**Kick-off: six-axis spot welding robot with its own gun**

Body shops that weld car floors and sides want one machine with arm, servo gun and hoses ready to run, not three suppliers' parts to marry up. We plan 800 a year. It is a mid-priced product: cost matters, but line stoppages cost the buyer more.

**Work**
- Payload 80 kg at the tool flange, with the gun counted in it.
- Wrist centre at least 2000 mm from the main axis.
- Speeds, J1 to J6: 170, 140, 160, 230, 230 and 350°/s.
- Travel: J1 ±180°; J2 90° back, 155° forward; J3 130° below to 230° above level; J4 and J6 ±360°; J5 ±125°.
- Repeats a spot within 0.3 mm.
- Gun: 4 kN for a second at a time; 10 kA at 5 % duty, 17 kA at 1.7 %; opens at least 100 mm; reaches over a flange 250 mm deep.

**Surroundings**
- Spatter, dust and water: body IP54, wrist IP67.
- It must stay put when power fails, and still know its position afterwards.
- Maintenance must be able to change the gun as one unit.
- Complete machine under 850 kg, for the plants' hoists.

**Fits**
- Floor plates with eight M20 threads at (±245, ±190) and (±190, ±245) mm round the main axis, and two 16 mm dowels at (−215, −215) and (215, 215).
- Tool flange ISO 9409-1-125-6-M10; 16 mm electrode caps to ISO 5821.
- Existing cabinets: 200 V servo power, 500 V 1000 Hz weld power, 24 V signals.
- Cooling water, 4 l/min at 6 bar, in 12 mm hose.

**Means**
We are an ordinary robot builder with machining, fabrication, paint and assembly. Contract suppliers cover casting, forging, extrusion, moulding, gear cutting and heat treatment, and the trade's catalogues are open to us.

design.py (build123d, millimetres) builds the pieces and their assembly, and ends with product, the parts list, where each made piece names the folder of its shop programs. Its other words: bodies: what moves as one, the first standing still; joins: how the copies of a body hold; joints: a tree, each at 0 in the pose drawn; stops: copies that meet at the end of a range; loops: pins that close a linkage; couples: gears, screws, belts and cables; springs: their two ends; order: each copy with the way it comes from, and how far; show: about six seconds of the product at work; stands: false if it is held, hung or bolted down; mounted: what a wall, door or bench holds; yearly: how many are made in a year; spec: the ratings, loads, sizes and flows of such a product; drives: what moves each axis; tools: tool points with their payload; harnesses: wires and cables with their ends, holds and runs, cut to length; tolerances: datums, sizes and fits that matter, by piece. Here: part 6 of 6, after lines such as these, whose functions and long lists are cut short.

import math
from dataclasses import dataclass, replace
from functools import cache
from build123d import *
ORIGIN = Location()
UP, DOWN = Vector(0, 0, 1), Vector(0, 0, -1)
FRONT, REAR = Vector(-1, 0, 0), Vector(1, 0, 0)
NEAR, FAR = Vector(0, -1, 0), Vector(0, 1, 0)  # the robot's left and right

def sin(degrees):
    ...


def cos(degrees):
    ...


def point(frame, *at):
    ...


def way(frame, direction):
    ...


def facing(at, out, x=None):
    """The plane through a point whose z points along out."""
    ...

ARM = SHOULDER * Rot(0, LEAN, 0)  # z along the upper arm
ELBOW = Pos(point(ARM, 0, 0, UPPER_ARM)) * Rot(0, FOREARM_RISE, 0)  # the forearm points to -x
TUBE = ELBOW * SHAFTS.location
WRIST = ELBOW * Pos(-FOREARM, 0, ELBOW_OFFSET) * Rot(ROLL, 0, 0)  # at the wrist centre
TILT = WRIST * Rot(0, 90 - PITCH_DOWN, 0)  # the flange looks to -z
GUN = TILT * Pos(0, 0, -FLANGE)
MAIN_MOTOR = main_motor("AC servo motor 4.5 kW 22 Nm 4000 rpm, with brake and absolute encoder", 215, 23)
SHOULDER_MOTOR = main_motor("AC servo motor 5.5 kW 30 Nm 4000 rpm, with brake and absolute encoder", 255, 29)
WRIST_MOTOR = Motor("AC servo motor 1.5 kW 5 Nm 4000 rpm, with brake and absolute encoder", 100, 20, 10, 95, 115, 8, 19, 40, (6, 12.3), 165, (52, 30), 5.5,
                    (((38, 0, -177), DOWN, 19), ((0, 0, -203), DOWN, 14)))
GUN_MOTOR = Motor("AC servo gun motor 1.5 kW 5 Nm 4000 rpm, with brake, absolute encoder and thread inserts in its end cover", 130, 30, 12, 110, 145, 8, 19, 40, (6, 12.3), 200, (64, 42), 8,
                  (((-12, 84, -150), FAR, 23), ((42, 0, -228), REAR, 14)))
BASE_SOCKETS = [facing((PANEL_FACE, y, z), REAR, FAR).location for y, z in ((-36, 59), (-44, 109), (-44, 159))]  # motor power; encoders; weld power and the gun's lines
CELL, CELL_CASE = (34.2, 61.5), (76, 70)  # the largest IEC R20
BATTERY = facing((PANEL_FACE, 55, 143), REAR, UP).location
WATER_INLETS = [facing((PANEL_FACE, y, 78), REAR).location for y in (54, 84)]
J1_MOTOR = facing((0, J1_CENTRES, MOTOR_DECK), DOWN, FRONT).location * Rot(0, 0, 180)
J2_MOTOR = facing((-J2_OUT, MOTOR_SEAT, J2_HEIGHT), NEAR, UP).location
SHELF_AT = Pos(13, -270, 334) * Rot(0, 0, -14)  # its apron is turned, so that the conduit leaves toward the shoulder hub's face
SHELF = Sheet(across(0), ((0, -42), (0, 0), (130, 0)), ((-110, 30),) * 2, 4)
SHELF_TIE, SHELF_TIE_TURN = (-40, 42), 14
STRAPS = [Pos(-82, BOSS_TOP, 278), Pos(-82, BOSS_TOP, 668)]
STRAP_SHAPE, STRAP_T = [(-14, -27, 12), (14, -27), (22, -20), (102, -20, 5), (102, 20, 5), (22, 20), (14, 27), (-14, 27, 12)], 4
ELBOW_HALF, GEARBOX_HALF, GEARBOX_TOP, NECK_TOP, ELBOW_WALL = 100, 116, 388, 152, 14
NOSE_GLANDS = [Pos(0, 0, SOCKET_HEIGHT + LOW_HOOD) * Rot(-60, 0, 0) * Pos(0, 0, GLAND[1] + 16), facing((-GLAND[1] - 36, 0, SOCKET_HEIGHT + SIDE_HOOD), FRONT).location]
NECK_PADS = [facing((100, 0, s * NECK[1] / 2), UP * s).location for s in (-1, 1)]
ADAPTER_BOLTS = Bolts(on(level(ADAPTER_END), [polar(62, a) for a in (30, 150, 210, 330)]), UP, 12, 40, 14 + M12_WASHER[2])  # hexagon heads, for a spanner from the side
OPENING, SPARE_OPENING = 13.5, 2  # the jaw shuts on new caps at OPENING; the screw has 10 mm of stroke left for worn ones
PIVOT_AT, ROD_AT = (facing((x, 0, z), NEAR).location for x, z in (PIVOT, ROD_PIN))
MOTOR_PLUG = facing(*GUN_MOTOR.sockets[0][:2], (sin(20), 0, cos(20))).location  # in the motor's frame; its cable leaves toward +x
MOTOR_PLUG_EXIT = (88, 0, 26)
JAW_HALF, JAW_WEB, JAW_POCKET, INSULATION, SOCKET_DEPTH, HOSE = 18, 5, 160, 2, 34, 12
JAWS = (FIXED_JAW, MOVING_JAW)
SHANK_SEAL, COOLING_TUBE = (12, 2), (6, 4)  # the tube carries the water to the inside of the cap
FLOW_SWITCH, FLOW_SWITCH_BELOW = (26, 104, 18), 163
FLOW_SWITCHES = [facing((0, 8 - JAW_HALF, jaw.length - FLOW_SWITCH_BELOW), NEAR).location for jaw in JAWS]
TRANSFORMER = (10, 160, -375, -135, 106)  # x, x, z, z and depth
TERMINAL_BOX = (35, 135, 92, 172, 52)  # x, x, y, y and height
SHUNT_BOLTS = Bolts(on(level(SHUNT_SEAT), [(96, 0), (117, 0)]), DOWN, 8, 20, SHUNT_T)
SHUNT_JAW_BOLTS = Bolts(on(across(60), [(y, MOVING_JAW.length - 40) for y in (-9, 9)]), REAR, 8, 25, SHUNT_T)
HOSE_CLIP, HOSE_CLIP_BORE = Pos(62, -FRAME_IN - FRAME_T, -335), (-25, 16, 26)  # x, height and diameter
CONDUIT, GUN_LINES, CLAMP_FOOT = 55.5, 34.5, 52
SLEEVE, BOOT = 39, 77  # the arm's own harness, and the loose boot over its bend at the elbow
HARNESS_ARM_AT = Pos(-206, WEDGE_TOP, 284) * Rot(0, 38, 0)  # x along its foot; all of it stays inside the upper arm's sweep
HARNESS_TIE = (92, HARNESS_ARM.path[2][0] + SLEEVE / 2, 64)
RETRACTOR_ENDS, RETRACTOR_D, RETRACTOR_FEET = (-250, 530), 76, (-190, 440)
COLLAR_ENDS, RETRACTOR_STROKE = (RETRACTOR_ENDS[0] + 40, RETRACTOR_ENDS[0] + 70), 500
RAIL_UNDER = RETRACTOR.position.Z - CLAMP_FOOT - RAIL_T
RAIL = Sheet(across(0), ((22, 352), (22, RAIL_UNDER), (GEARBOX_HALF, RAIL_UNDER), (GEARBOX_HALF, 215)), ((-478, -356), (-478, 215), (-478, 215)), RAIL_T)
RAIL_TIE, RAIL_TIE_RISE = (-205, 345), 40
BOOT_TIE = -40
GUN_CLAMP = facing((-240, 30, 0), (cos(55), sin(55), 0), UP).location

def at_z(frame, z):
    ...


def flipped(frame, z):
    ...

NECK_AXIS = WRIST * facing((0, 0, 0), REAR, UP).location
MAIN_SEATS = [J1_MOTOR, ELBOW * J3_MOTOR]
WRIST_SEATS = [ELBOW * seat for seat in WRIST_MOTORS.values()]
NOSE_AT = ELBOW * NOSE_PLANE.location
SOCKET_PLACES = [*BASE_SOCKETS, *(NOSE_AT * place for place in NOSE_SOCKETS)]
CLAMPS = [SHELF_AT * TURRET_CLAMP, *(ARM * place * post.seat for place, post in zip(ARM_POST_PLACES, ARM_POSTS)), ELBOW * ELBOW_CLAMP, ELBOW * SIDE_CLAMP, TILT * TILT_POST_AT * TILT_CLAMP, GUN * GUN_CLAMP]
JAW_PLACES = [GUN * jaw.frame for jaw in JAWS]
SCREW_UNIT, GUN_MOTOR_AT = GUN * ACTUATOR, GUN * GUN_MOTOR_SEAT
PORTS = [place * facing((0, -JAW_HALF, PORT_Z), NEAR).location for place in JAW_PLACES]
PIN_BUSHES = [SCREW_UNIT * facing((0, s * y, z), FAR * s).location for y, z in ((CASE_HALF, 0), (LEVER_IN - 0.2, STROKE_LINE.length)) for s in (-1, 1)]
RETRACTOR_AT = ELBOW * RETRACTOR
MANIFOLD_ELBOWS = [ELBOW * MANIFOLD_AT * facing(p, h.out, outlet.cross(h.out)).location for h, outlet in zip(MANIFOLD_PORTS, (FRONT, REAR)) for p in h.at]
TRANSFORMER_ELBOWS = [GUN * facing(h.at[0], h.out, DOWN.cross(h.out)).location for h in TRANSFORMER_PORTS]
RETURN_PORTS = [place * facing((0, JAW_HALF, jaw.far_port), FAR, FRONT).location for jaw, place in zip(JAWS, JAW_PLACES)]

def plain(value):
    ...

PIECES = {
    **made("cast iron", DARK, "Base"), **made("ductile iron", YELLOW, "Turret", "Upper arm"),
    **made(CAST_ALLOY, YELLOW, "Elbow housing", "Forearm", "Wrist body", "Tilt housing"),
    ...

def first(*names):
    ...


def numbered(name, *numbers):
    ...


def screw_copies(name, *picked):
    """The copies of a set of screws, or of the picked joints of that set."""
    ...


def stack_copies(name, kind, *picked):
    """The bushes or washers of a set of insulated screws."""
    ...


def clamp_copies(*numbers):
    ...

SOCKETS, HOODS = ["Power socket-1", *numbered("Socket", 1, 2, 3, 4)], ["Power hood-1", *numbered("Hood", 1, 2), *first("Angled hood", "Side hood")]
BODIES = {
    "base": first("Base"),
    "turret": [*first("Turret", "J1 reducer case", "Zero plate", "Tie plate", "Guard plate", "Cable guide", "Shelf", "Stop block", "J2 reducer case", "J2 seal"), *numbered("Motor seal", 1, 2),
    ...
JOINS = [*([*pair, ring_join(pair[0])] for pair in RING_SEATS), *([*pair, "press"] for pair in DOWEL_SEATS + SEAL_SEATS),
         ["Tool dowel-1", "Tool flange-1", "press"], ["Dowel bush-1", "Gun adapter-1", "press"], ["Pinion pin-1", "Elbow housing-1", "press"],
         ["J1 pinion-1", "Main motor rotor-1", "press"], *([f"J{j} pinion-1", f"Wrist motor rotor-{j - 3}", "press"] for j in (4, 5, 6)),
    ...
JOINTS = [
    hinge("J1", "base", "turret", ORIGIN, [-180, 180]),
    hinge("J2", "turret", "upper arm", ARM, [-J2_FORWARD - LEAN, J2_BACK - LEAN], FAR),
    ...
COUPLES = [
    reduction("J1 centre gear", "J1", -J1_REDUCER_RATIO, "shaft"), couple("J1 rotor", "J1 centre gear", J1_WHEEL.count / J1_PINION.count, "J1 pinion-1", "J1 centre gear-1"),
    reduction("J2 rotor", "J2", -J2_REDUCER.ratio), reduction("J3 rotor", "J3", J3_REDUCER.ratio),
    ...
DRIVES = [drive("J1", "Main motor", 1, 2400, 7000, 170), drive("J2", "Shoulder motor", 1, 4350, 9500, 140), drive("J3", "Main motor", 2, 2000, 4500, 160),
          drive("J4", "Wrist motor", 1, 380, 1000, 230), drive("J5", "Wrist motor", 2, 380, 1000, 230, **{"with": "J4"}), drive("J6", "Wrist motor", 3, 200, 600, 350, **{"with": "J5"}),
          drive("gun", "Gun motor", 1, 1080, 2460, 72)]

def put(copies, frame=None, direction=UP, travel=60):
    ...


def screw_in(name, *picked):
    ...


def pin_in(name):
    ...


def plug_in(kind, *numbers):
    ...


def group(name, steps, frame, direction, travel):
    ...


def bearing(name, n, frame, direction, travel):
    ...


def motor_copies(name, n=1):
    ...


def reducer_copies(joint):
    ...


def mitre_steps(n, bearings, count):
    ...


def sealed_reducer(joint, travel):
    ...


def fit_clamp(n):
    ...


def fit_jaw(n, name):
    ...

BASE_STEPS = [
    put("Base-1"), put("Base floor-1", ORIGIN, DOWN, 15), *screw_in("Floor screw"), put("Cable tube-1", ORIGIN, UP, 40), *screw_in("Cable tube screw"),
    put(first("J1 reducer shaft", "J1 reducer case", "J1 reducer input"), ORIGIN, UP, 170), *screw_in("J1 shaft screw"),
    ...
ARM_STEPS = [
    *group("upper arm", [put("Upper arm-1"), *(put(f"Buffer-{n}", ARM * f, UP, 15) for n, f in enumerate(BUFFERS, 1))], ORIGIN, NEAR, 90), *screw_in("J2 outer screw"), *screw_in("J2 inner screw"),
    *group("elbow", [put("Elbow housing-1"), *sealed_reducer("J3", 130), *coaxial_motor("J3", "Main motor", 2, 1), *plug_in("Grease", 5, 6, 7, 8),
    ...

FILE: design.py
WRIST_STEPS = [
    *group("wrist", [
        put("Wrist body-1"), *(put(f"Neck pad-{n}", WRIST * f, UP, 10) for n, f in enumerate(NECK_PADS, 1)), *(put(numbered("Neck pad screw", 2 * n - 1, 2 * n), WRIST * f, UP, 14) for n, f in enumerate(NECK_PADS, 1)),
        *group("bevel cartridge", [put("Bevel pinion-1"), put("Bevel shim-1", NECK_AXIS, UP, 125), bearing("Pinion bearing", 1, NECK_AXIS, UP, 125), put("Inner spacer-1", NECK_AXIS, UP, 110),
                                   put("Outer spacer-1", NECK_AXIS, UP, 110), bearing("Pinion bearing", 2, NECK_AXIS, UP, 40), put("Lock nut-1", NECK_AXIS, UP, 20),
                                   *group("inner mitre", mitre_steps(1, "Cartridge bearing", 3), NECK_AXIS, DOWN, 35)], NECK_AXIS, UP, 190)],
        TUBE, UP, 190),
    *screw_in("J4 output screw"), *plug_in("Wrist", 3, 4),
    *group("bevel gear", [put("Bevel gear-1"), put("Bevel shim-2", WRIST, FAR, 20), bearing("Bevel gear bearing", 1, WRIST, FAR, 20)], WRIST, FAR, 50), *sealed_reducer("J5", 45),
    *group("upper mitre", mitre_steps(2, "Upper mitre bearing", 2), WRIST, NEAR, 65),
    *group("tilt housing", [put("Tilt housing-1"), bearing("Tilt bearing", 1, TILT, FAR, 25), put("Tilt seal-1", TILT, FAR, 12)], TILT, NEAR, 210),
    *pin_in("Link dowel"), *pin_in("Cover dowel"), put("Link plate-1", TILT, FAR, 20), *screw_in("J5 output screw"), *screw_in("Link screw"),
    *group("lower mitre", mitre_steps(3, "Lower mitre bearing", 2), TILT, NEAR, 95),
    *group("idler", [put("Idler-1"), bearing("Idler bearing", 1, TILT, FAR, 12), bearing("Cover bearing", 2, TILT, NEAR, 12)], TILT, NEAR, 40),
    *(step for n in (1, 2) for step in group(f"spur shaft {n}", [put(f"Spur shaft-{n}"), bearing("Cover bearing", 2 * n - 1, TILT, NEAR, 12)], TILT, NEAR, 85)),
    put("Cover gasket-1", TILT, NEAR, 15), put("Wrist cover-1", TILT, NEAR, 15), *screw_in("Cover screw"), *plug_in("Wrist", 5, 6, 7, 8, 9),
    *group("J6 reducer", [put(reducer_copies("J6")), put("Mitre shim-4", TILT, UP, 30), put("Mitre gear-4", TILT, UP, 40)], TILT, DOWN, 40), *screw_in("J6 case screw"),
    *pin_in("Flange dowel"), put("Tool flange-1", GUN, DOWN, 15), *screw_in("Flange screw"), put("Tool dowel-1", GUN, DOWN, 20),
]
GUN_STEPS = [
    put("Insulating disc-1", GUN, DOWN, 25), *group("adapter", [put("Gun adapter-1"), put("Dowel bush-1", GUN, UP, 15)], GUN, DOWN, 20),
    *(put(stack_copies("Tool", kind), GUN, DOWN, 135) for kind in ("bush", "washer", "screw")),
    *group("gun", [
        put("Side plate-2"), *group("fixed jaw", fit_jaw(1, "Fixed"), GUN, NEAR, 20), *screw_in("Fixed holder screw", 1),
        *group("moving jaw", [*fit_jaw(2, "Moving"), put("Lever plate-2", GUN, FAR, 10), put("Pivot sleeve-1", GUN, NEAR, 20), put("Shunt-1", GUN, NEAR, 80), *screw_in("Shunt arm screw"),
                              put("Lever plate-1", GUN, NEAR, 20), *screw_in("Moving holder screw"), put("Pivot bush-1", GUN, NEAR, 35), put("Pivot bush-2", GUN, FAR, 35)], GUN, NEAR, 140),
        *group("actuator", [put(first("Screw unit case", "Screw unit guide", "Screw unit spindle", "Screw unit rod")), *(put(f"Pin bush-{n}", f, UP, 25) for n, f in enumerate(PIN_BUSHES, 1)),
                            put(motor_copies("Gun motor"), SCREW_UNIT, DOWN, 50), *screw_in("Gun motor screw"), put("Hub screw-1", SCREW_UNIT, FAR, 60),
                            put("Guard block-1", SCREW_UNIT, DOWN, 35), *screw_in("Guard block screw"), put("Guard rod-1", SCREW_UNIT, REAR, 50), put("Guard rod screw-1", SCREW_UNIT, FAR, 15)], GUN, UP, 220),
        put("Trunnion-2", GUN, FAR, 45), *screw_in("Trunnion screw", 1), put("Rod pin-1", GUN, NEAR, 140), put(numbered("Rod pin screw", 1, 2), GUN, REAR, 32),
        put("Rod washer-1", GUN, FAR, 28), put("Rod nut-1", GUN, FAR, 25),
        *group("top plate", [put("Top plate-1"), *pin_in("Top plate dowel"), *pin_in("Gun dowel")], GUN, NEAR, 20), *screw_in("Top plate screw", 1),
        put("Side plate-1", GUN, NEAR, 20), *screw_in("Fixed holder screw", 0), *screw_in("Top plate screw", 0), put("Trunnion-1", GUN, NEAR, 45), *screw_in("Trunnion screw", 0),
        *pin_in("Pivot dowel"), put("Pivot pin-1", GUN, NEAR, 175), put("Pivot washer-1", GUN, FAR, 32), put("Pivot nut-1", GUN, FAR, 30), put("Hose clip-1", GUN, NEAR, 10), *screw_in("Hose clip screw"),
        *group("gun post", [put("Gun post-1"), *fit_clamp(7)], GUN, FAR, 90), *screw_in("Gun post screw"),
        *group("transformer", [put("Transformer-1"), put("Elbow fitting-3", GUN, REAR, 15), put("Elbow fitting-4", GUN, FRONT, 15),
                               put("Shunt bus-1", GUN, DOWN, 60), *screw_in("Lug screw", 0), put("Arm bus-1", GUN, DOWN, 60), *screw_in("Lug screw", 1)], GUN, FAR, 150),
        *screw_in("Transformer screw"), *screw_in("Shunt screw"), put("Bus rod-1", GUN, NEAR, 205), *screw_in("Bus rod screw", 0), put("Bus stud-1", GUN, NEAR, 60),
        put("Link strap-1", GUN, NEAR, 20), *screw_in("Bus rod screw", 1), *screw_in("Bus stud screw")], GUN, DOWN, 250),
    *({"put": [copy], "path": [way(GUN, UP) * 40, way(GUN, Vector(p.X, p.Y, 0)) / 2]} for kind in ("washer", "screw") for copy, p in zip(stack_copies("Adapter", kind), ADAPTER_BOLTS.at)),
    *group("couplings", [put("Coupling block-1"), put(numbered("Coupling", 1, 2), GUN, NEAR, 12)], GUN, UP, 30),
    {"put": screw_copies("Coupling block screw"), "path": [way(GUN, UP) * 50, way(GUN, REAR) * 150]}, put("Gun motor plug-1", GUN_MOTOR_AT, FAR, 15),
]
DRESS_STEPS = [
    *(put(f"Harness plate-{n}", ORIGIN, NEAR, 120) for n in (1, 2)), *screw_in("Harness plate screw"), put("Harness post-1", ELBOW, UP, 20), *screw_in("Harness post screw"),
    *(step for n, post in enumerate(first("Lower post", "Upper post"), 1) for step in group(f"bridge {n}", [put(f"Clamp bridge-{n}"), put(post, ORIGIN, NEAR, 10), *screw_in("Arm post screw", n - 1)], ORIGIN, NEAR, 20)),
    *({"put": screw_copies("Bridge screw", k), "path": [NEAR * 16, way(ARM, UP) * 75, NEAR * 250]} for k in (0, 1)),
    *fit_clamp(2), *fit_clamp(3), put("Tilt post-1", TILT, FAR, 20), *screw_in("Tilt post screw"), *fit_clamp(6),
    *group("manifold", [put("Manifold-1"), put(numbered("Elbow fitting", 5, 6), ELBOW, DOWN, 15), put(numbered("Elbow fitting", 7, 8), ELBOW, UP, 15)], ELBOW, FAR, 20), *screw_in("Manifold screw"),
    put("Harness arm-1", ELBOW, NEAR, 10), *screw_in("Harness arm screw"), put("Lead bracket-1", ELBOW * HARNESS_ARM_AT, UP, 10), *screw_in("Lead bracket screw"),
    *group("elbow post", [put("Elbow post-1"), *fit_clamp(4)], ELBOW, UP, 20), *screw_in("Elbow post screw"),
    *group("retractor", [put("Retractor rail-1"), put("Outrigger-1", ELBOW, UP, 10), *screw_in("Outrigger screw"), *fit_clamp(5),
                         put(first("Retractor", "Retractor mouth", "Retractor spring", "Retractor collar"), ELBOW, UP, 30), *screw_in("Retractor screw")], ELBOW, UP, 200),
    *screw_in("Rail screw"),
    put("Elbow panel-1", NOSE_AT, UP, 20), *screw_in("Elbow panel screw"), *(put(SOCKETS[k], NOSE_AT, UP, 20) for k in (3, 4)), *screw_in("Elbow socket screw"), *(put(HOODS[k], NOSE_AT, UP, 40) for k in (3, 4)),
    *group("panel", [put("Base panel-1"), put("Cable tray-1", ORIGIN, FRONT, 10), *screw_in("Tray screw"), put(numbered("Water union", 1, 2), ORIGIN, REAR, 25),
                     put(numbered("Union nut", 1, 2), ORIGIN, FRONT, 20)], ORIGIN, REAR, 250), *screw_in("Base panel screw"),
    *(put([SOCKETS[k], HOODS[k]], ORIGIN, REAR, 20) for k in range(3)), *screw_in("Base socket screw"), put("Earth washer-1", ORIGIN, REAR, 10), *screw_in("Earth screw"),
    put("Battery case-1", ORIGIN, REAR, 70), *screw_in("Battery case screw"), put(numbered("Cell", 1, 2, 3, 4), ORIGIN, REAR, 65), put("Battery cap-1", ORIGIN, REAR, 10), *screw_in("Battery cap screw"),
    *({"put": [copy], "path": [NEAR * lift, way(ARM, UP) * slide, NEAR * (46 - lift), way(ARM, FRONT) * 150]} for copy, lift, slide in zip(first("Harness cover", "Harness guard"), (5, 15), (30, -15))), *screw_in("Harness cover screw"),
]

# Supplies, all from the controller's cabinet and the weld timer, whose stop circuit cuts the amplifiers and drops the brakes:
#   200 V three-phase PWM from the six-axis amplifier, at 0.83 N m an amp: 36 A rated (80 A peak) to J2, 27 A (75 A) to J1, 27 A (50 A) to J3 and 6 A (17 A) to each of J4 to J6,
#   and 90 V 0.4 A to each brake: Power socket-1, whose six modules are two of 2 x 70 A (J2), two of 4 x 40 A (J1, J3) and two of 12 x 10 A
#   5 V 0.3 A and a serial line to each encoder: Socket-1, one encoder cable a motor; two splices in the base give 6 V from the four cells to all seven encoders, which keeps their counts
#   500 V 1000 Hz to the transformer, 180 A for a weld of 10 kA at 5 % duty or 310 A for 17 kA at 1.7 % (40 A steady), behind the weld timer's breaker;
#   200 V 6 A from the gun amplifier, with brake and encoder, to the gun motor;
#   24 V 0.2 A to the transformer's thermostat, its current coil and the two flow switches: Socket-2, through the dress pack and Socket-3 and Socket-4.
#   Each of these three has two modules of 2 x 70 A, one of 8 x 16 A, and a screened one of 20 x 4 A that carries the screens through
#   Water, 4 l/min: red hose, flow switch, fixed arm and its cap, transformer, moving arm and its cap, flow switch, green hose


def end(copy, kind, frame, **more):
    return {"on": copy, "by": kind, "at": frame.position, "out": way(frame, UP), "row": way(frame, REAR), **more}


def motor_ends(tag, name, n, motor, seat, exits=()):
    power, encoder = (seat * facing(mouth, out).location for mouth, out, _ in motor.sockets)
    ends = {f"{tag}p": end(f"{name} frame-{n}", "M40 6" if motor.sockets[0][2] > 20 else "M17 6", power, keyed="axis label"),
            f"{tag}e": end(f"{name} encoder-{n}", "M12 8", encoder, keyed="axis label")}
    for plug, exit_way in zip(ends.values(), exits):
        plug.update(exit=exit_way, row=exit_way.cross(plug["out"]))
    return ends


CONTACT_AMPS = {36: 70, 40: 10, 24: 70}  # by the count of pins; each insert is built of modules, and this is the rating of its largest contacts


def insert_end(k, panel, pins):
    return end(panel, f"heavy-duty {pins}", flipped(SOCKET_PLACES[k], -14), drawn=SOCKETS[k], fitted_in_place=True, amps=CONTACT_AMPS[pins], keyed="coding pins")


def hood_end(k):
    return end(SOCKETS[k], "heavy-duty 24", SOCKET_PLACES[k] * NOSE_GLANDS[k - 3], drawn=HOODS[k], fitted_in_place=True, amps=CONTACT_AMPS[24], keyed="coding pins")


def inline_end(kind, at, along):
    return {"by": kind, "at": at, "along": along}


def hose_end(copy, frame, at, out):
    return end(copy, "fitting", frame * facing(at, out).location)


def elbow_end(n, frame, name="Elbow"):
    return hose_end(f"{name} fitting-{n}", frame, (0, 34, 10), FAR)


def switch_end(n, top):
    frame, (_, length, height) = JAW_PLACES[n - 1] * FLOW_SWITCHES[n - 1], FLOW_SWITCH
    return hose_end(f"Flow switch-{n}", frame, *(((0, length / 2 + 13, height + 9), FAR) if top else ((0, -length / 2, height - 7), NEAR)))


def held(frame, at, along, **how):
    return {**how, "at": point(frame, *at), "along": way(frame, Vector(along).normalized())}


def clamped(n):
    return held(CLAMPS[n - 1], (0, 0, 0), UP, by=clamp_copies(n)[1])


def led(frame, *points):
    return [point(frame, *p) for p in points]


def cable(kind, start, finish, cores, first_pins=(1, 1), **more):
    return {"kind": kind, "from": start, "to": finish, "cores": [[net, str(first_pins[0] + k), str(first_pins[1] + k), colour, amps] for k, (net, colour, amps) in enumerate(cores)], **more}


def power_cores(tag, amps):
    return [(f"{tag} U", "red", amps), (f"{tag} V", "white", amps), (f"{tag} W", "black", amps), (f"{tag} PE", "green-yellow", 0), (f"{tag} BK+", "brown 0.5 mm2", 0.4), (f"{tag} BK-", "blue 0.5 mm2", 0.4)]


def singles(start, finish, cores, size, first_pins, kind=""):
    """A sheathed cable for each core: singles bear more twist than one thick cable does."""
    return [cable(f"1x{size} {kind}robot cable", start, finish, [core], (first_pins[0] + k, first_pins[1] + k)) for k, core in enumerate(cores)]


def main_power(j, size, amps):
    cores, pin, plug = power_cores(f"J{j}", amps), 6 * j - 5, f"j{j}p"
    return [*singles("power", plug, cores[:3], size, (pin, 1), "screened ETFE "), *singles("power", plug, cores[3:4], size, (pin + 3, 4), "ETFE "), cable("2x0.5 robot cable", "power", plug, cores[4:], (pin + 4, 5))]


def encoder_cores(tag):
    return [(f"{tag} +5V", "red 0.75 mm2", 0.3), (f"{tag} 0V", "black 0.75 mm2", 0.3), (f"{tag} SD", "white", 0.02), (f"{tag} SDN", "brown", 0.02), (f"{tag} REQ", "green", 0.02),
            (f"{tag} REQN", "yellow", 0.02), ("+6V", "pink", 0.001), ("6V return", "grey", 0.001)]


def encoder_cable(tag, start, finish, first_pins=(1, 1)):
    return cable("8x0.25 screened robot cable", start, finish, encoder_cores(tag), first_pins, d=7.4)


def encoder_tails(tag, strip, first_core, socket, first_pin):
    """Behind the end of its jacket, six of an encoder cable's cores go on to the socket, and two to the battery's splices."""
    goals = [*(f"{socket}.{first_pin + k}" for k in range(6)), "plus", "minus"]
    return [[net, f"{strip}.{first_core + k}", goal, colour if "mm2" in colour else f"0.25 mm2 {colour}", amps] for k, ((net, colour, amps), goal) in enumerate(zip(encoder_cores(tag), goals))]


SIGNAL_CORES = [("+24V", "brown", 0.2), ("24V return", "blue", 0.2), ("thermostat", "white", 0.02), ("coil A", "green", 0.02), ("coil B", "yellow", 0.02), ("flow 1", "grey", 0.02), ("flow 2", "pink", 0.02)]
WELD_CORES = [("weld U", "black", 40), ("weld V", "black", 40), ("weld PE", "green-yellow", 0)]  # each 600 V, insulated and sheathed


def weld_lines(start, weld, motor, encoder, signals, strip=None):
    """The cables of the dress pack from one heavy-duty connector, on to their own plugs or to another such."""
    far = (4, 10, 18) if weld == motor else (1, 1, 1)
    return [*singles(start, weld, WELD_CORES, 25, (1, 1)), cable("6x1 screened robot cable", start, motor, power_cores("gun", 6), (4, far[0])),
            encoder_cable("gun", strip or start, encoder, (1 if strip else 10, far[1])), cable("7x0.25 screened robot cable", start, signals, SIGNAL_CORES, (18, far[2]))]


def hose(colour, start, finish, d=HOSE):
    return {"kind": f"{colour} PU hose", "d": d, "from": start, "to": finish}


def short_hose(name, colour, start, finish, length, points=(), d=HOSE):
    return {"name": name, "ends": {"a": start, "b": finish}, "runs": [["a", length, *points, "b"]], "cables": [hose(colour, "a", "b", d)]}


def covered(cover, *via):
    return {"via": list(via), "cover": cover}


TRUNK_SLEEVE, GREY_SLEEVE, BOOT_SLEEVE, RED_CONDUIT = "grey sleeve", f"grey sleeve {SLEEVE - 1}", f"grey sleeve {BOOT - 1}", "dark red conduit 42"
BATTERY_LEADS = BATTERY * facing((-25, -25, 8 - CELL_CASE[1]), DOWN).location
BOX_FRONT_FACE = GUN * facing((TERMINAL_BOX[0], 132, TRANSFORMER[3] + 27), FRONT, FAR).location
SIGNAL_SOCKETS = [GUN * facing((TRANSFORMER[end_face], y, z), out).location for end_face, out, y, z in ((0, FRONT, 150, -165), (1, REAR, 100, -205), (0, FRONT, 110, -205))]
SWITCH_LEAD = facing((0, 20, FLOW_SWITCH[2]), UP).location
# The lines cross J1 loose in their sleeve, in a slack turn on the base's floor that winds and unwinds, and then up the tube. The arm's conduit crosses J2 and J3 in loops that stand off the arm.
# The wrist's conduit winds round the forearm with J4, and draws the length for that out of its rear loop, through the retractor. Its lines cross J6 in a slack turn round the adapter's neck.
# Sleeves swivel in their clamps
HARNESSES = [
    {"name": "Arm", "after": HOODS[-1],  # before the base is closed
     "ends": {"power": insert_end(0, "Base panel-1", 36), "pulse": insert_end(1, "Base panel-1", 40), "aux": insert_end(2, "Base panel-1", 24), "cells": end("Battery case-1", "lead", BATTERY_LEADS, pitch=4),
              "pulses": inline_end("strip", point(BASE_SOCKETS[1], 0, 0, -72), FRONT), "gun pulse": inline_end("strip", point(BASE_SOCKETS[2], 0, 0, -72), FRONT),
              "plus": inline_end("splice", (334, 0, 134), FAR), "minus": inline_end("splice", (329, 35, 144), FAR),
              **{tag: hose_end(f"Water union-{n}", f, (0, 0, -22), DOWN) for n, (tag, f) in enumerate(zip(("feed", "drain"), WATER_INLETS), 1)},
              **motor_ends("j1", "Main motor", 1, MAIN_MOTOR, J1_MOTOR), **motor_ends("j2", "Shoulder motor", 1, SHOULDER_MOTOR, J2_MOTOR, (REAR, REAR)),
              **motor_ends("j3", "Main motor", 2, MAIN_MOTOR, MAIN_SEATS[1]), **{k: v for j in (4, 5, 6) for k, v in motor_ends(f"j{j}", "Wrist motor", j - 3, WRIST_MOTOR, WRIST_SEATS[j - 4]).items()},
              "hood": hood_end(3), "red": elbow_end(5, MANIFOLD_ELBOWS[0]), "green": elbow_end(6, MANIFOLD_ELBOWS[1])},
     "holds": {"fan": held(ORIGIN, (262, 66, 72), FRONT), "tray": held(ORIGIN, (222, 66, 72), FRONT, tie="Cable tray-1"),
               "guide": held(ORIGIN, (-18, -7, 622), (1, 0, 1), tie="Cable guide-1"),
               "fork": held(ORIGIN, (190, -80, 540), (0, -0.4, -1)), "plate": held(ORIGIN, (171, -106.3, 440), (-0.1, 0, -1), tie="Tie plate-1"), "shelf": held(SHELF_AT, (*SHELF_TIE, SHELF.t + SLEEVE / 2), (-cos(SHELF_TIE_TURN), -sin(SHELF_TIE_TURN), 0), tie="Shelf-1"),
               "turret": held(ORIGIN, (305, 70, 440), (0.1, 1, 0.3)),
               **{tag: held(ARM * f, (62, -STRAP_T - SLEEVE / 2, 0), UP, tie=f"Harness plate-{n}") for n, (tag, f) in enumerate(zip(("low", "high"), STRAPS), 1)},
               "arm": held(ELBOW * HARNESS_ARM_AT, HARNESS_TIE, FRONT, tie="Harness arm-1"), "boot": held(ELBOW, (-120, -108, 346), (-0.1, 0.4, 0.9)),
               "edge": held(ELBOW, (BOOT_TIE, 29 - BOOT / 2, RAIL_UNDER + 3), REAR, tie="Retractor rail-1"),
               "motors": held(ELBOW, (160, -25, 410), (1, 0, -1.5)), **{f"c{n}": clamped(n) for n in (1, 2, 3, 4)}, "nose": held(ELBOW, (-470, 45, 60), DOWN)},

     "runs": [covered("ties", "power", 200, "fan"), ["pulse", 60, "pulses", 162, "fan"], ["aux", 58, "gun pulse", 184, "fan"], ["pulses", 65, "plus", 40, "minus", 80, "cells"],
              ["feed", 152, "fan"], ["drain", 152, "fan"], ["fan", 40, "tray"],
              covered(TRUNK_SLEEVE, "tray", 1290, (120, 110, 60), (0, 145, 50), (-115, 105, 48), (-150, 0, 50), (-90, -40, 68), (-20, -10, 110), (0, 0, 175), (0, 0, 356), (-45, 0, 500), "guide", 315, (55, -5, 657), (130, -15, 648), (180, -50, 600), "fork"),
              covered(GREY_SLEEVE, "fork", 107, "plate", 400, (168, -112, 375), (160, -155, 352), (100, -215, 352), "shelf", 800, (-209, -270, 372), (-275, -275, 385), (-320, -280, 440), (-313, -280, 523), (-258, -280, 609), "low", 394, "high",
                      675, *led(ELBOW, (-75, -300, -70), (-35, -360, 30), (0, -340, 130), (15, -245, 200), (-15, -160, 220)), "arm"), covered("grey tape", "arm", 80, "boot"),
              covered(BOOT_SLEEVE, "boot", 200, *led(ELBOW, (-125, -72, 412), (-98, -25, 432)), "edge"), covered(GREY_SLEEVE, "edge", 218, *led(ELBOW, (100, -18, 440)), "motors"),
              covered("ties", "fork", 250, (225, -60, 440), "turret"), covered("ties", "turret", 215, (290, 160, 485), "j1p"), ["turret", 290, (250, 165, 555), "j1e"],
              covered("ties", "turret", 785, (250, 230, 480), (0, 275, 540), (-180, 230, 590), "j2p"), ["turret", 760, (250, 250, 470), (0, 300, 520), "j2e"],
              *(["motors", length, plug] for plug, length in (("j4p", 130), ("j4e", 125), ("j5p", 215), ("j5e", 245), ("j6p", 195), ("j6e", 225))),
              covered("ties", "motors", 460, *led(ELBOW, (190, 35, 310), (120, 150, 280)), "j3p"), ["motors", 560, *led(ELBOW, (200, 60, 300), (120, 220, 230)), "j3e"],
              covered("ties", "fork", 630, (228, -78, 440), (252, -88, 345), (258, -160, 292), (208, -275, 292), (110, -335, 312), "c1"),
              covered(RED_CONDUIT, "c1", 935, (-161, -300, 301), (-296, -400, 358), (-329, -520, 488), (-261, -567, 649), "c2", 378, "c3",
                      1050, (156, -423, 1170), (239, -374, 1325), (275, -299, 1487), (230, -203, 1626), (97, -107, 1685), "c4"),
              covered("ties", "c4", 490, *led(ELBOW, (-385, -20, 410), (-415, 20, 340), (-425, 90, 270), (-450, 90, 170)), "nose"), covered("ties", "nose", 215, *led(ELBOW, (-445, 10, -55)), "hood"),
              ["nose", 300, *led(ELBOW, (-430, 80, -55), (-350, 110, -55)), "red"], ["nose", 315, *led(ELBOW, (-440, 95, -60), (-350, 135, -55)), "green"]],
     "wires": [["+6V", "cells.1", "plus", "0.5 mm2 red", 0.007], ["6V return", "cells.2", "minus", "0.5 mm2 black", 0.007],
               *(wire for j in range(1, 7) for wire in encoder_tails(f"J{j}", "pulses", 8 * j - 7, "pulse", 6 * j - 5)), *encoder_tails("gun", "gun pulse", 1, "aux", 10)],
     "cables": [*main_power(1, 10, 27), *main_power(2, 16, 36), *main_power(3, 10, 27),
                *(cable("6x1 screened robot cable", "power", f"j{j}p", power_cores(f"J{j}", 6), (6 * j - 5, 1)) for j in (4, 5, 6)),
                *(encoder_cable(f"J{j}", "pulses", f"j{j}e", (8 * j - 7, 1)) for j in range(1, 7)),
                *weld_lines("aux", *["hood"] * 4, strip="gun pulse"), hose("red", "feed", "red"), hose("green", "drain", "green")]},
    {"name": "Elbow link", "after": "Elbow panel-1", "ends": {"in": insert_end(3, "Elbow panel-1", 24), "out": insert_end(4, "Elbow panel-1", 24)},
     "runs": [covered("ties", "in", 330, *led(NOSE_AT, (-45, 15, -85), (0, 15, -135), (45, 15, -85)), "out")], "cables": weld_lines("in", *["out"] * 4)},
    {"name": "Wrist dress",
     "ends": {"hood": hood_end(4), "feed": elbow_end(7, MANIFOLD_ELBOWS[2]), "drain": elbow_end(8, MANIFOLD_ELBOWS[3]),
              "weld": end("Transformer-1", "heavy-duty 3", BOX_FRONT_FACE, amps=70), "signals": end("Transformer-1", "M12 8", SIGNAL_SOCKETS[0]),
              "gunp": end("Gun motor frame-1", "M23 6", GUN_MOTOR_AT * MOTOR_PLUG * facing(MOTOR_PLUG_EXIT, REAR).location, drawn="Gun motor plug-1", fitted_in_place=True),
              "gune": motor_ends("gun", "Gun motor", 1, GUN_MOTOR, GUN_MOTOR_AT, (way(SCREW_UNIT, UP),) * 2)["gune"], "red": switch_end(1, True), "green": switch_end(2, True)},
     "holds": {"join": held(ELBOW, (-250, 165, 205), (-0.1, -0.1, 1)), "rail": held(ELBOW, (RAIL_TIE[0], GEARBOX_HALF + RAIL.t + GUN_LINES / 2, RAIL_TIE[1]), (cos(RAIL_TIE_RISE), 0, sin(RAIL_TIE_RISE)), tie="Retractor rail-1"),
               **{f"c{n}": clamped(n) for n in (5, 6, 7)}, "collar": held(RETRACTOR_AT, (0, 0, sum(COLLAR_ENDS) / 2), UP, by="Retractor collar-1"), "fan": held(GUN * GUN_CLAMP, (0, 0, -70), DOWN),
               "hook": held(GUN_MOTOR_AT, (110, -12, -215), FAR, tie="Guard rod-1"), "clip": held(GUN * HOSE_CLIP, (HOSE_CLIP_BORE[0], -HOSE_CLIP_BORE[1], 0), DOWN, by="Hose clip-1")},
     "runs": [covered("ties", "hood", 420, *led(ELBOW, (-275, 145, -105), (-255, 190, 20)), "join"), ["feed", 255, *led(ELBOW, (-155, 122, 72), (-215, 145, 135)), "join"],
              ["drain", 250, *led(ELBOW, (-155, 146, 72), (-215, 162, 135)), "join"], covered("ties", "join", 158, "rail", 305, *led(ELBOW, (-120, 142, 380), (-25, 148, 374)), "c5"),
              covered(RED_CONDUIT, "c5", 1150, *led(ELBOW, (90, 380, 355), (220, 480, 325), (385, 450, 335), (468, 290, 395), (415, 120, 460), (290, 68, 478)), "collar",
                      1630, *led(ELBOW, (0, 68, 478), (-300, 68, 478), (-450, 68, 478), (-530, 68, 478), (-640, 120, 450), (-710, 255, 380), (-785, 370, 270), (-910, 360, 185)), "c6"),
              covered("ties", "c6", 1290, *led(GUN, (-85, 110, 30), (-110, 0, -50), (-10, -90, -70), (95, -20, -60), (115, 120, -60), (45, 255, -55), (-85, 265, -40), (-160, 160, -15)), "c7"),
              ["c7", 70, "fan"], ["fan", 555, *led(GUN, (-340, -20, -30), (-330, 110, -90), (-180, 132, -120)), "weld"], ["fan", 600, *led(GUN, (-350, -20, -30), (-340, 120, -110), (-180, 150, -165)), "signals"],
              ["fan", 365, *led(GUN, (-270, -100, -40), (-190, -130, -90), (-200, -120, -140)), "gunp"], ["fan", 230, *led(GUN, (-330, -55, -10), (-400, -25, -10)), "gune"],
              ["fan", 250, *led(GUN, (-312, -45, -22), (-350, -5, -40), (-392, 48, -48)), "hook"], ["hook", 680, *led(GUN, (-390, -65, -65), (-250, -85, -80), (-90, -95, -110), (-10, -95, -220)), "clip"],
              ["clip", 350, *led(GUN, (110, -95, -440), (200, -85, -510)), "red"], ["clip", 290, *led(GUN, (20, -92, -470), (-20, -65, -500)), "green"]],
     "cables": [*weld_lines("hood", "weld", "gunp", "gune", "signals"), hose("green", "drain", "green"), hose("red", "feed", "red")]},
    *(short_hose(f"Arm water {n}", "blue", switch_end(n, False), elbow_end(n, at_z(PORTS[n - 1], 4), "Arm"), length, d=8) for n, length in ((1, 78), (2, 110))),
    *({"name": f"Flow signal {n}", "ends": {"box": end("Transformer-1", "M8 3", SIGNAL_SOCKETS[n], keyed="arm label"), "switch": end(f"Flow switch-{n}", "lead", JAW_PLACES[n - 1] * FLOW_SWITCHES[n - 1] * SWITCH_LEAD)},
       "runs": [["box", length, *led(GUN, *points), "switch"]], "cables": [cable("2x0.25 robot cable", "box", "switch", [SIGNAL_CORES[0], SIGNAL_CORES[4 + n]])]}
      for n, length, points in ((1, 560, ((225, 100, -240), (215, 95, -340), (180, 85, -460), (180, 40, -535), (185, -40, -580))), (2, 630, ((-70, 110, -250), (-70, 80, -440), (40, 30, -540), (20, -35, -590))))),
    short_hose("Transformer feed", "green", elbow_end(1, RETURN_PORTS[0]), elbow_end(3, TRANSFORMER_ELBOWS[0]), 460, led(GUN, (245, 30, -720), (235, 35, -600), (210, 80, -480))),
    short_hose("Transformer return", "green", elbow_end(4, TRANSFORMER_ELBOWS[1]), elbow_end(2, RETURN_PORTS[1]), 535, led(GUN, (-30, 110, -430), (-150, 70, -480), (-205, 48, -540), (-165, 38, -630))),
]

SPOTS = [{"J1": 35, "J2": -40, "J3": 30, "J4": -20, "J5": 20, "J6": 30, "retractor": 40}, {"J1": -25, "J2": -50, "J3": 45, "J4": -40, "J5": 40, "J6": -45, "retractor": 90}]


def weld(spot):
    return [{"move": {**spot, "gun": stroke}, "seconds": seconds} for stroke, seconds in ((0, 1.5), (OPENING, 0.5), (0, 0.4))]


def cap_water(jaw, place):
    """In at the upper port, down the cooling tube to the cap, and back round it to the lower port."""
    outlet, inlet = sorted((port.at[0] for port in jaw.ports), key=lambda p: p.Z)
    return {"of": "water", "bar": 6, "in": point(place, *inlet), "out": point(place, *outlet), "bore": COOLING_TUBE[1] - 1}


product = plain({
    "name": "Spot welding robot, 80 kg, with servo X gun",
    "yearly": 800,
    "pieces": PIECES,
    "bodies": BODIES,
    "joins": JOINS,
    "joints": JOINTS,
    "loops": [{"between": ["rod", "moving jaw"], "at": (GUN * ROD_AT).position, "axis": way(GUN, NEAR)}],
    "couples": COUPLES,
    "stops": [{"joint": "retractor", "at": stroke, "between": first("Retractor collar", "Retractor")} for stroke in (0, RETRACTOR_STROKE)],
    "springs": [{"copy": "Shunt-1", "from": ["gun", point(GUN, *SHUNT_BOLTS.at[0])], "to": ["moving jaw", point(JAW_PLACES[1], *SHUNT_JAW_BOLTS.at[0])]},  # a conductor whose leaves bend as the jaw swings, with next to no force
                {"copy": "Retractor spring-1", "from": ["forearm", point(RETRACTOR_AT, 0, 0, RETRACTOR_ENDS[1] - 50)], "to": ["collar", point(RETRACTOR_AT, 0, 0, COLLAR_ENDS[1])]}],
    "tolerances": {"together": [["Elbow housing", "Motor plate"], ["Tilt housing", "Wrist cover"], ["Tilt housing", "Link plate"],  # dowel holes that are reamed through both pieces once they are screwed up in line
                                ["Top plate", "Side plate"], ["Side plate", "Fixed holder"], ["Lever plate", "Moving holder"]]},
    "drives": DRIVES,
    "harnesses": HARNESSES,
    "tools": [{"on": "Tool flange-1", "at": GUN.position, "payload_kg": 80}],
    "order": [*BASE_STEPS, *ARM_STEPS, *WRIST_STEPS, *GUN_STEPS, *DRESS_STEPS],
    "show": [*(move for spot in SPOTS for move in weld(spot)), {"move": dict.fromkeys(SPOTS[0], 0), "seconds": 1.4}],
    "stands": False,
    "mounted": ["Base-1"],
    "spec": {"grams": 715000,
             "mates": [["Tool flange-1", "PCD 125"]], "flows": [cap_water(jaw, place) for jaw, place in zip(JAWS, JAW_PLACES)]},
})
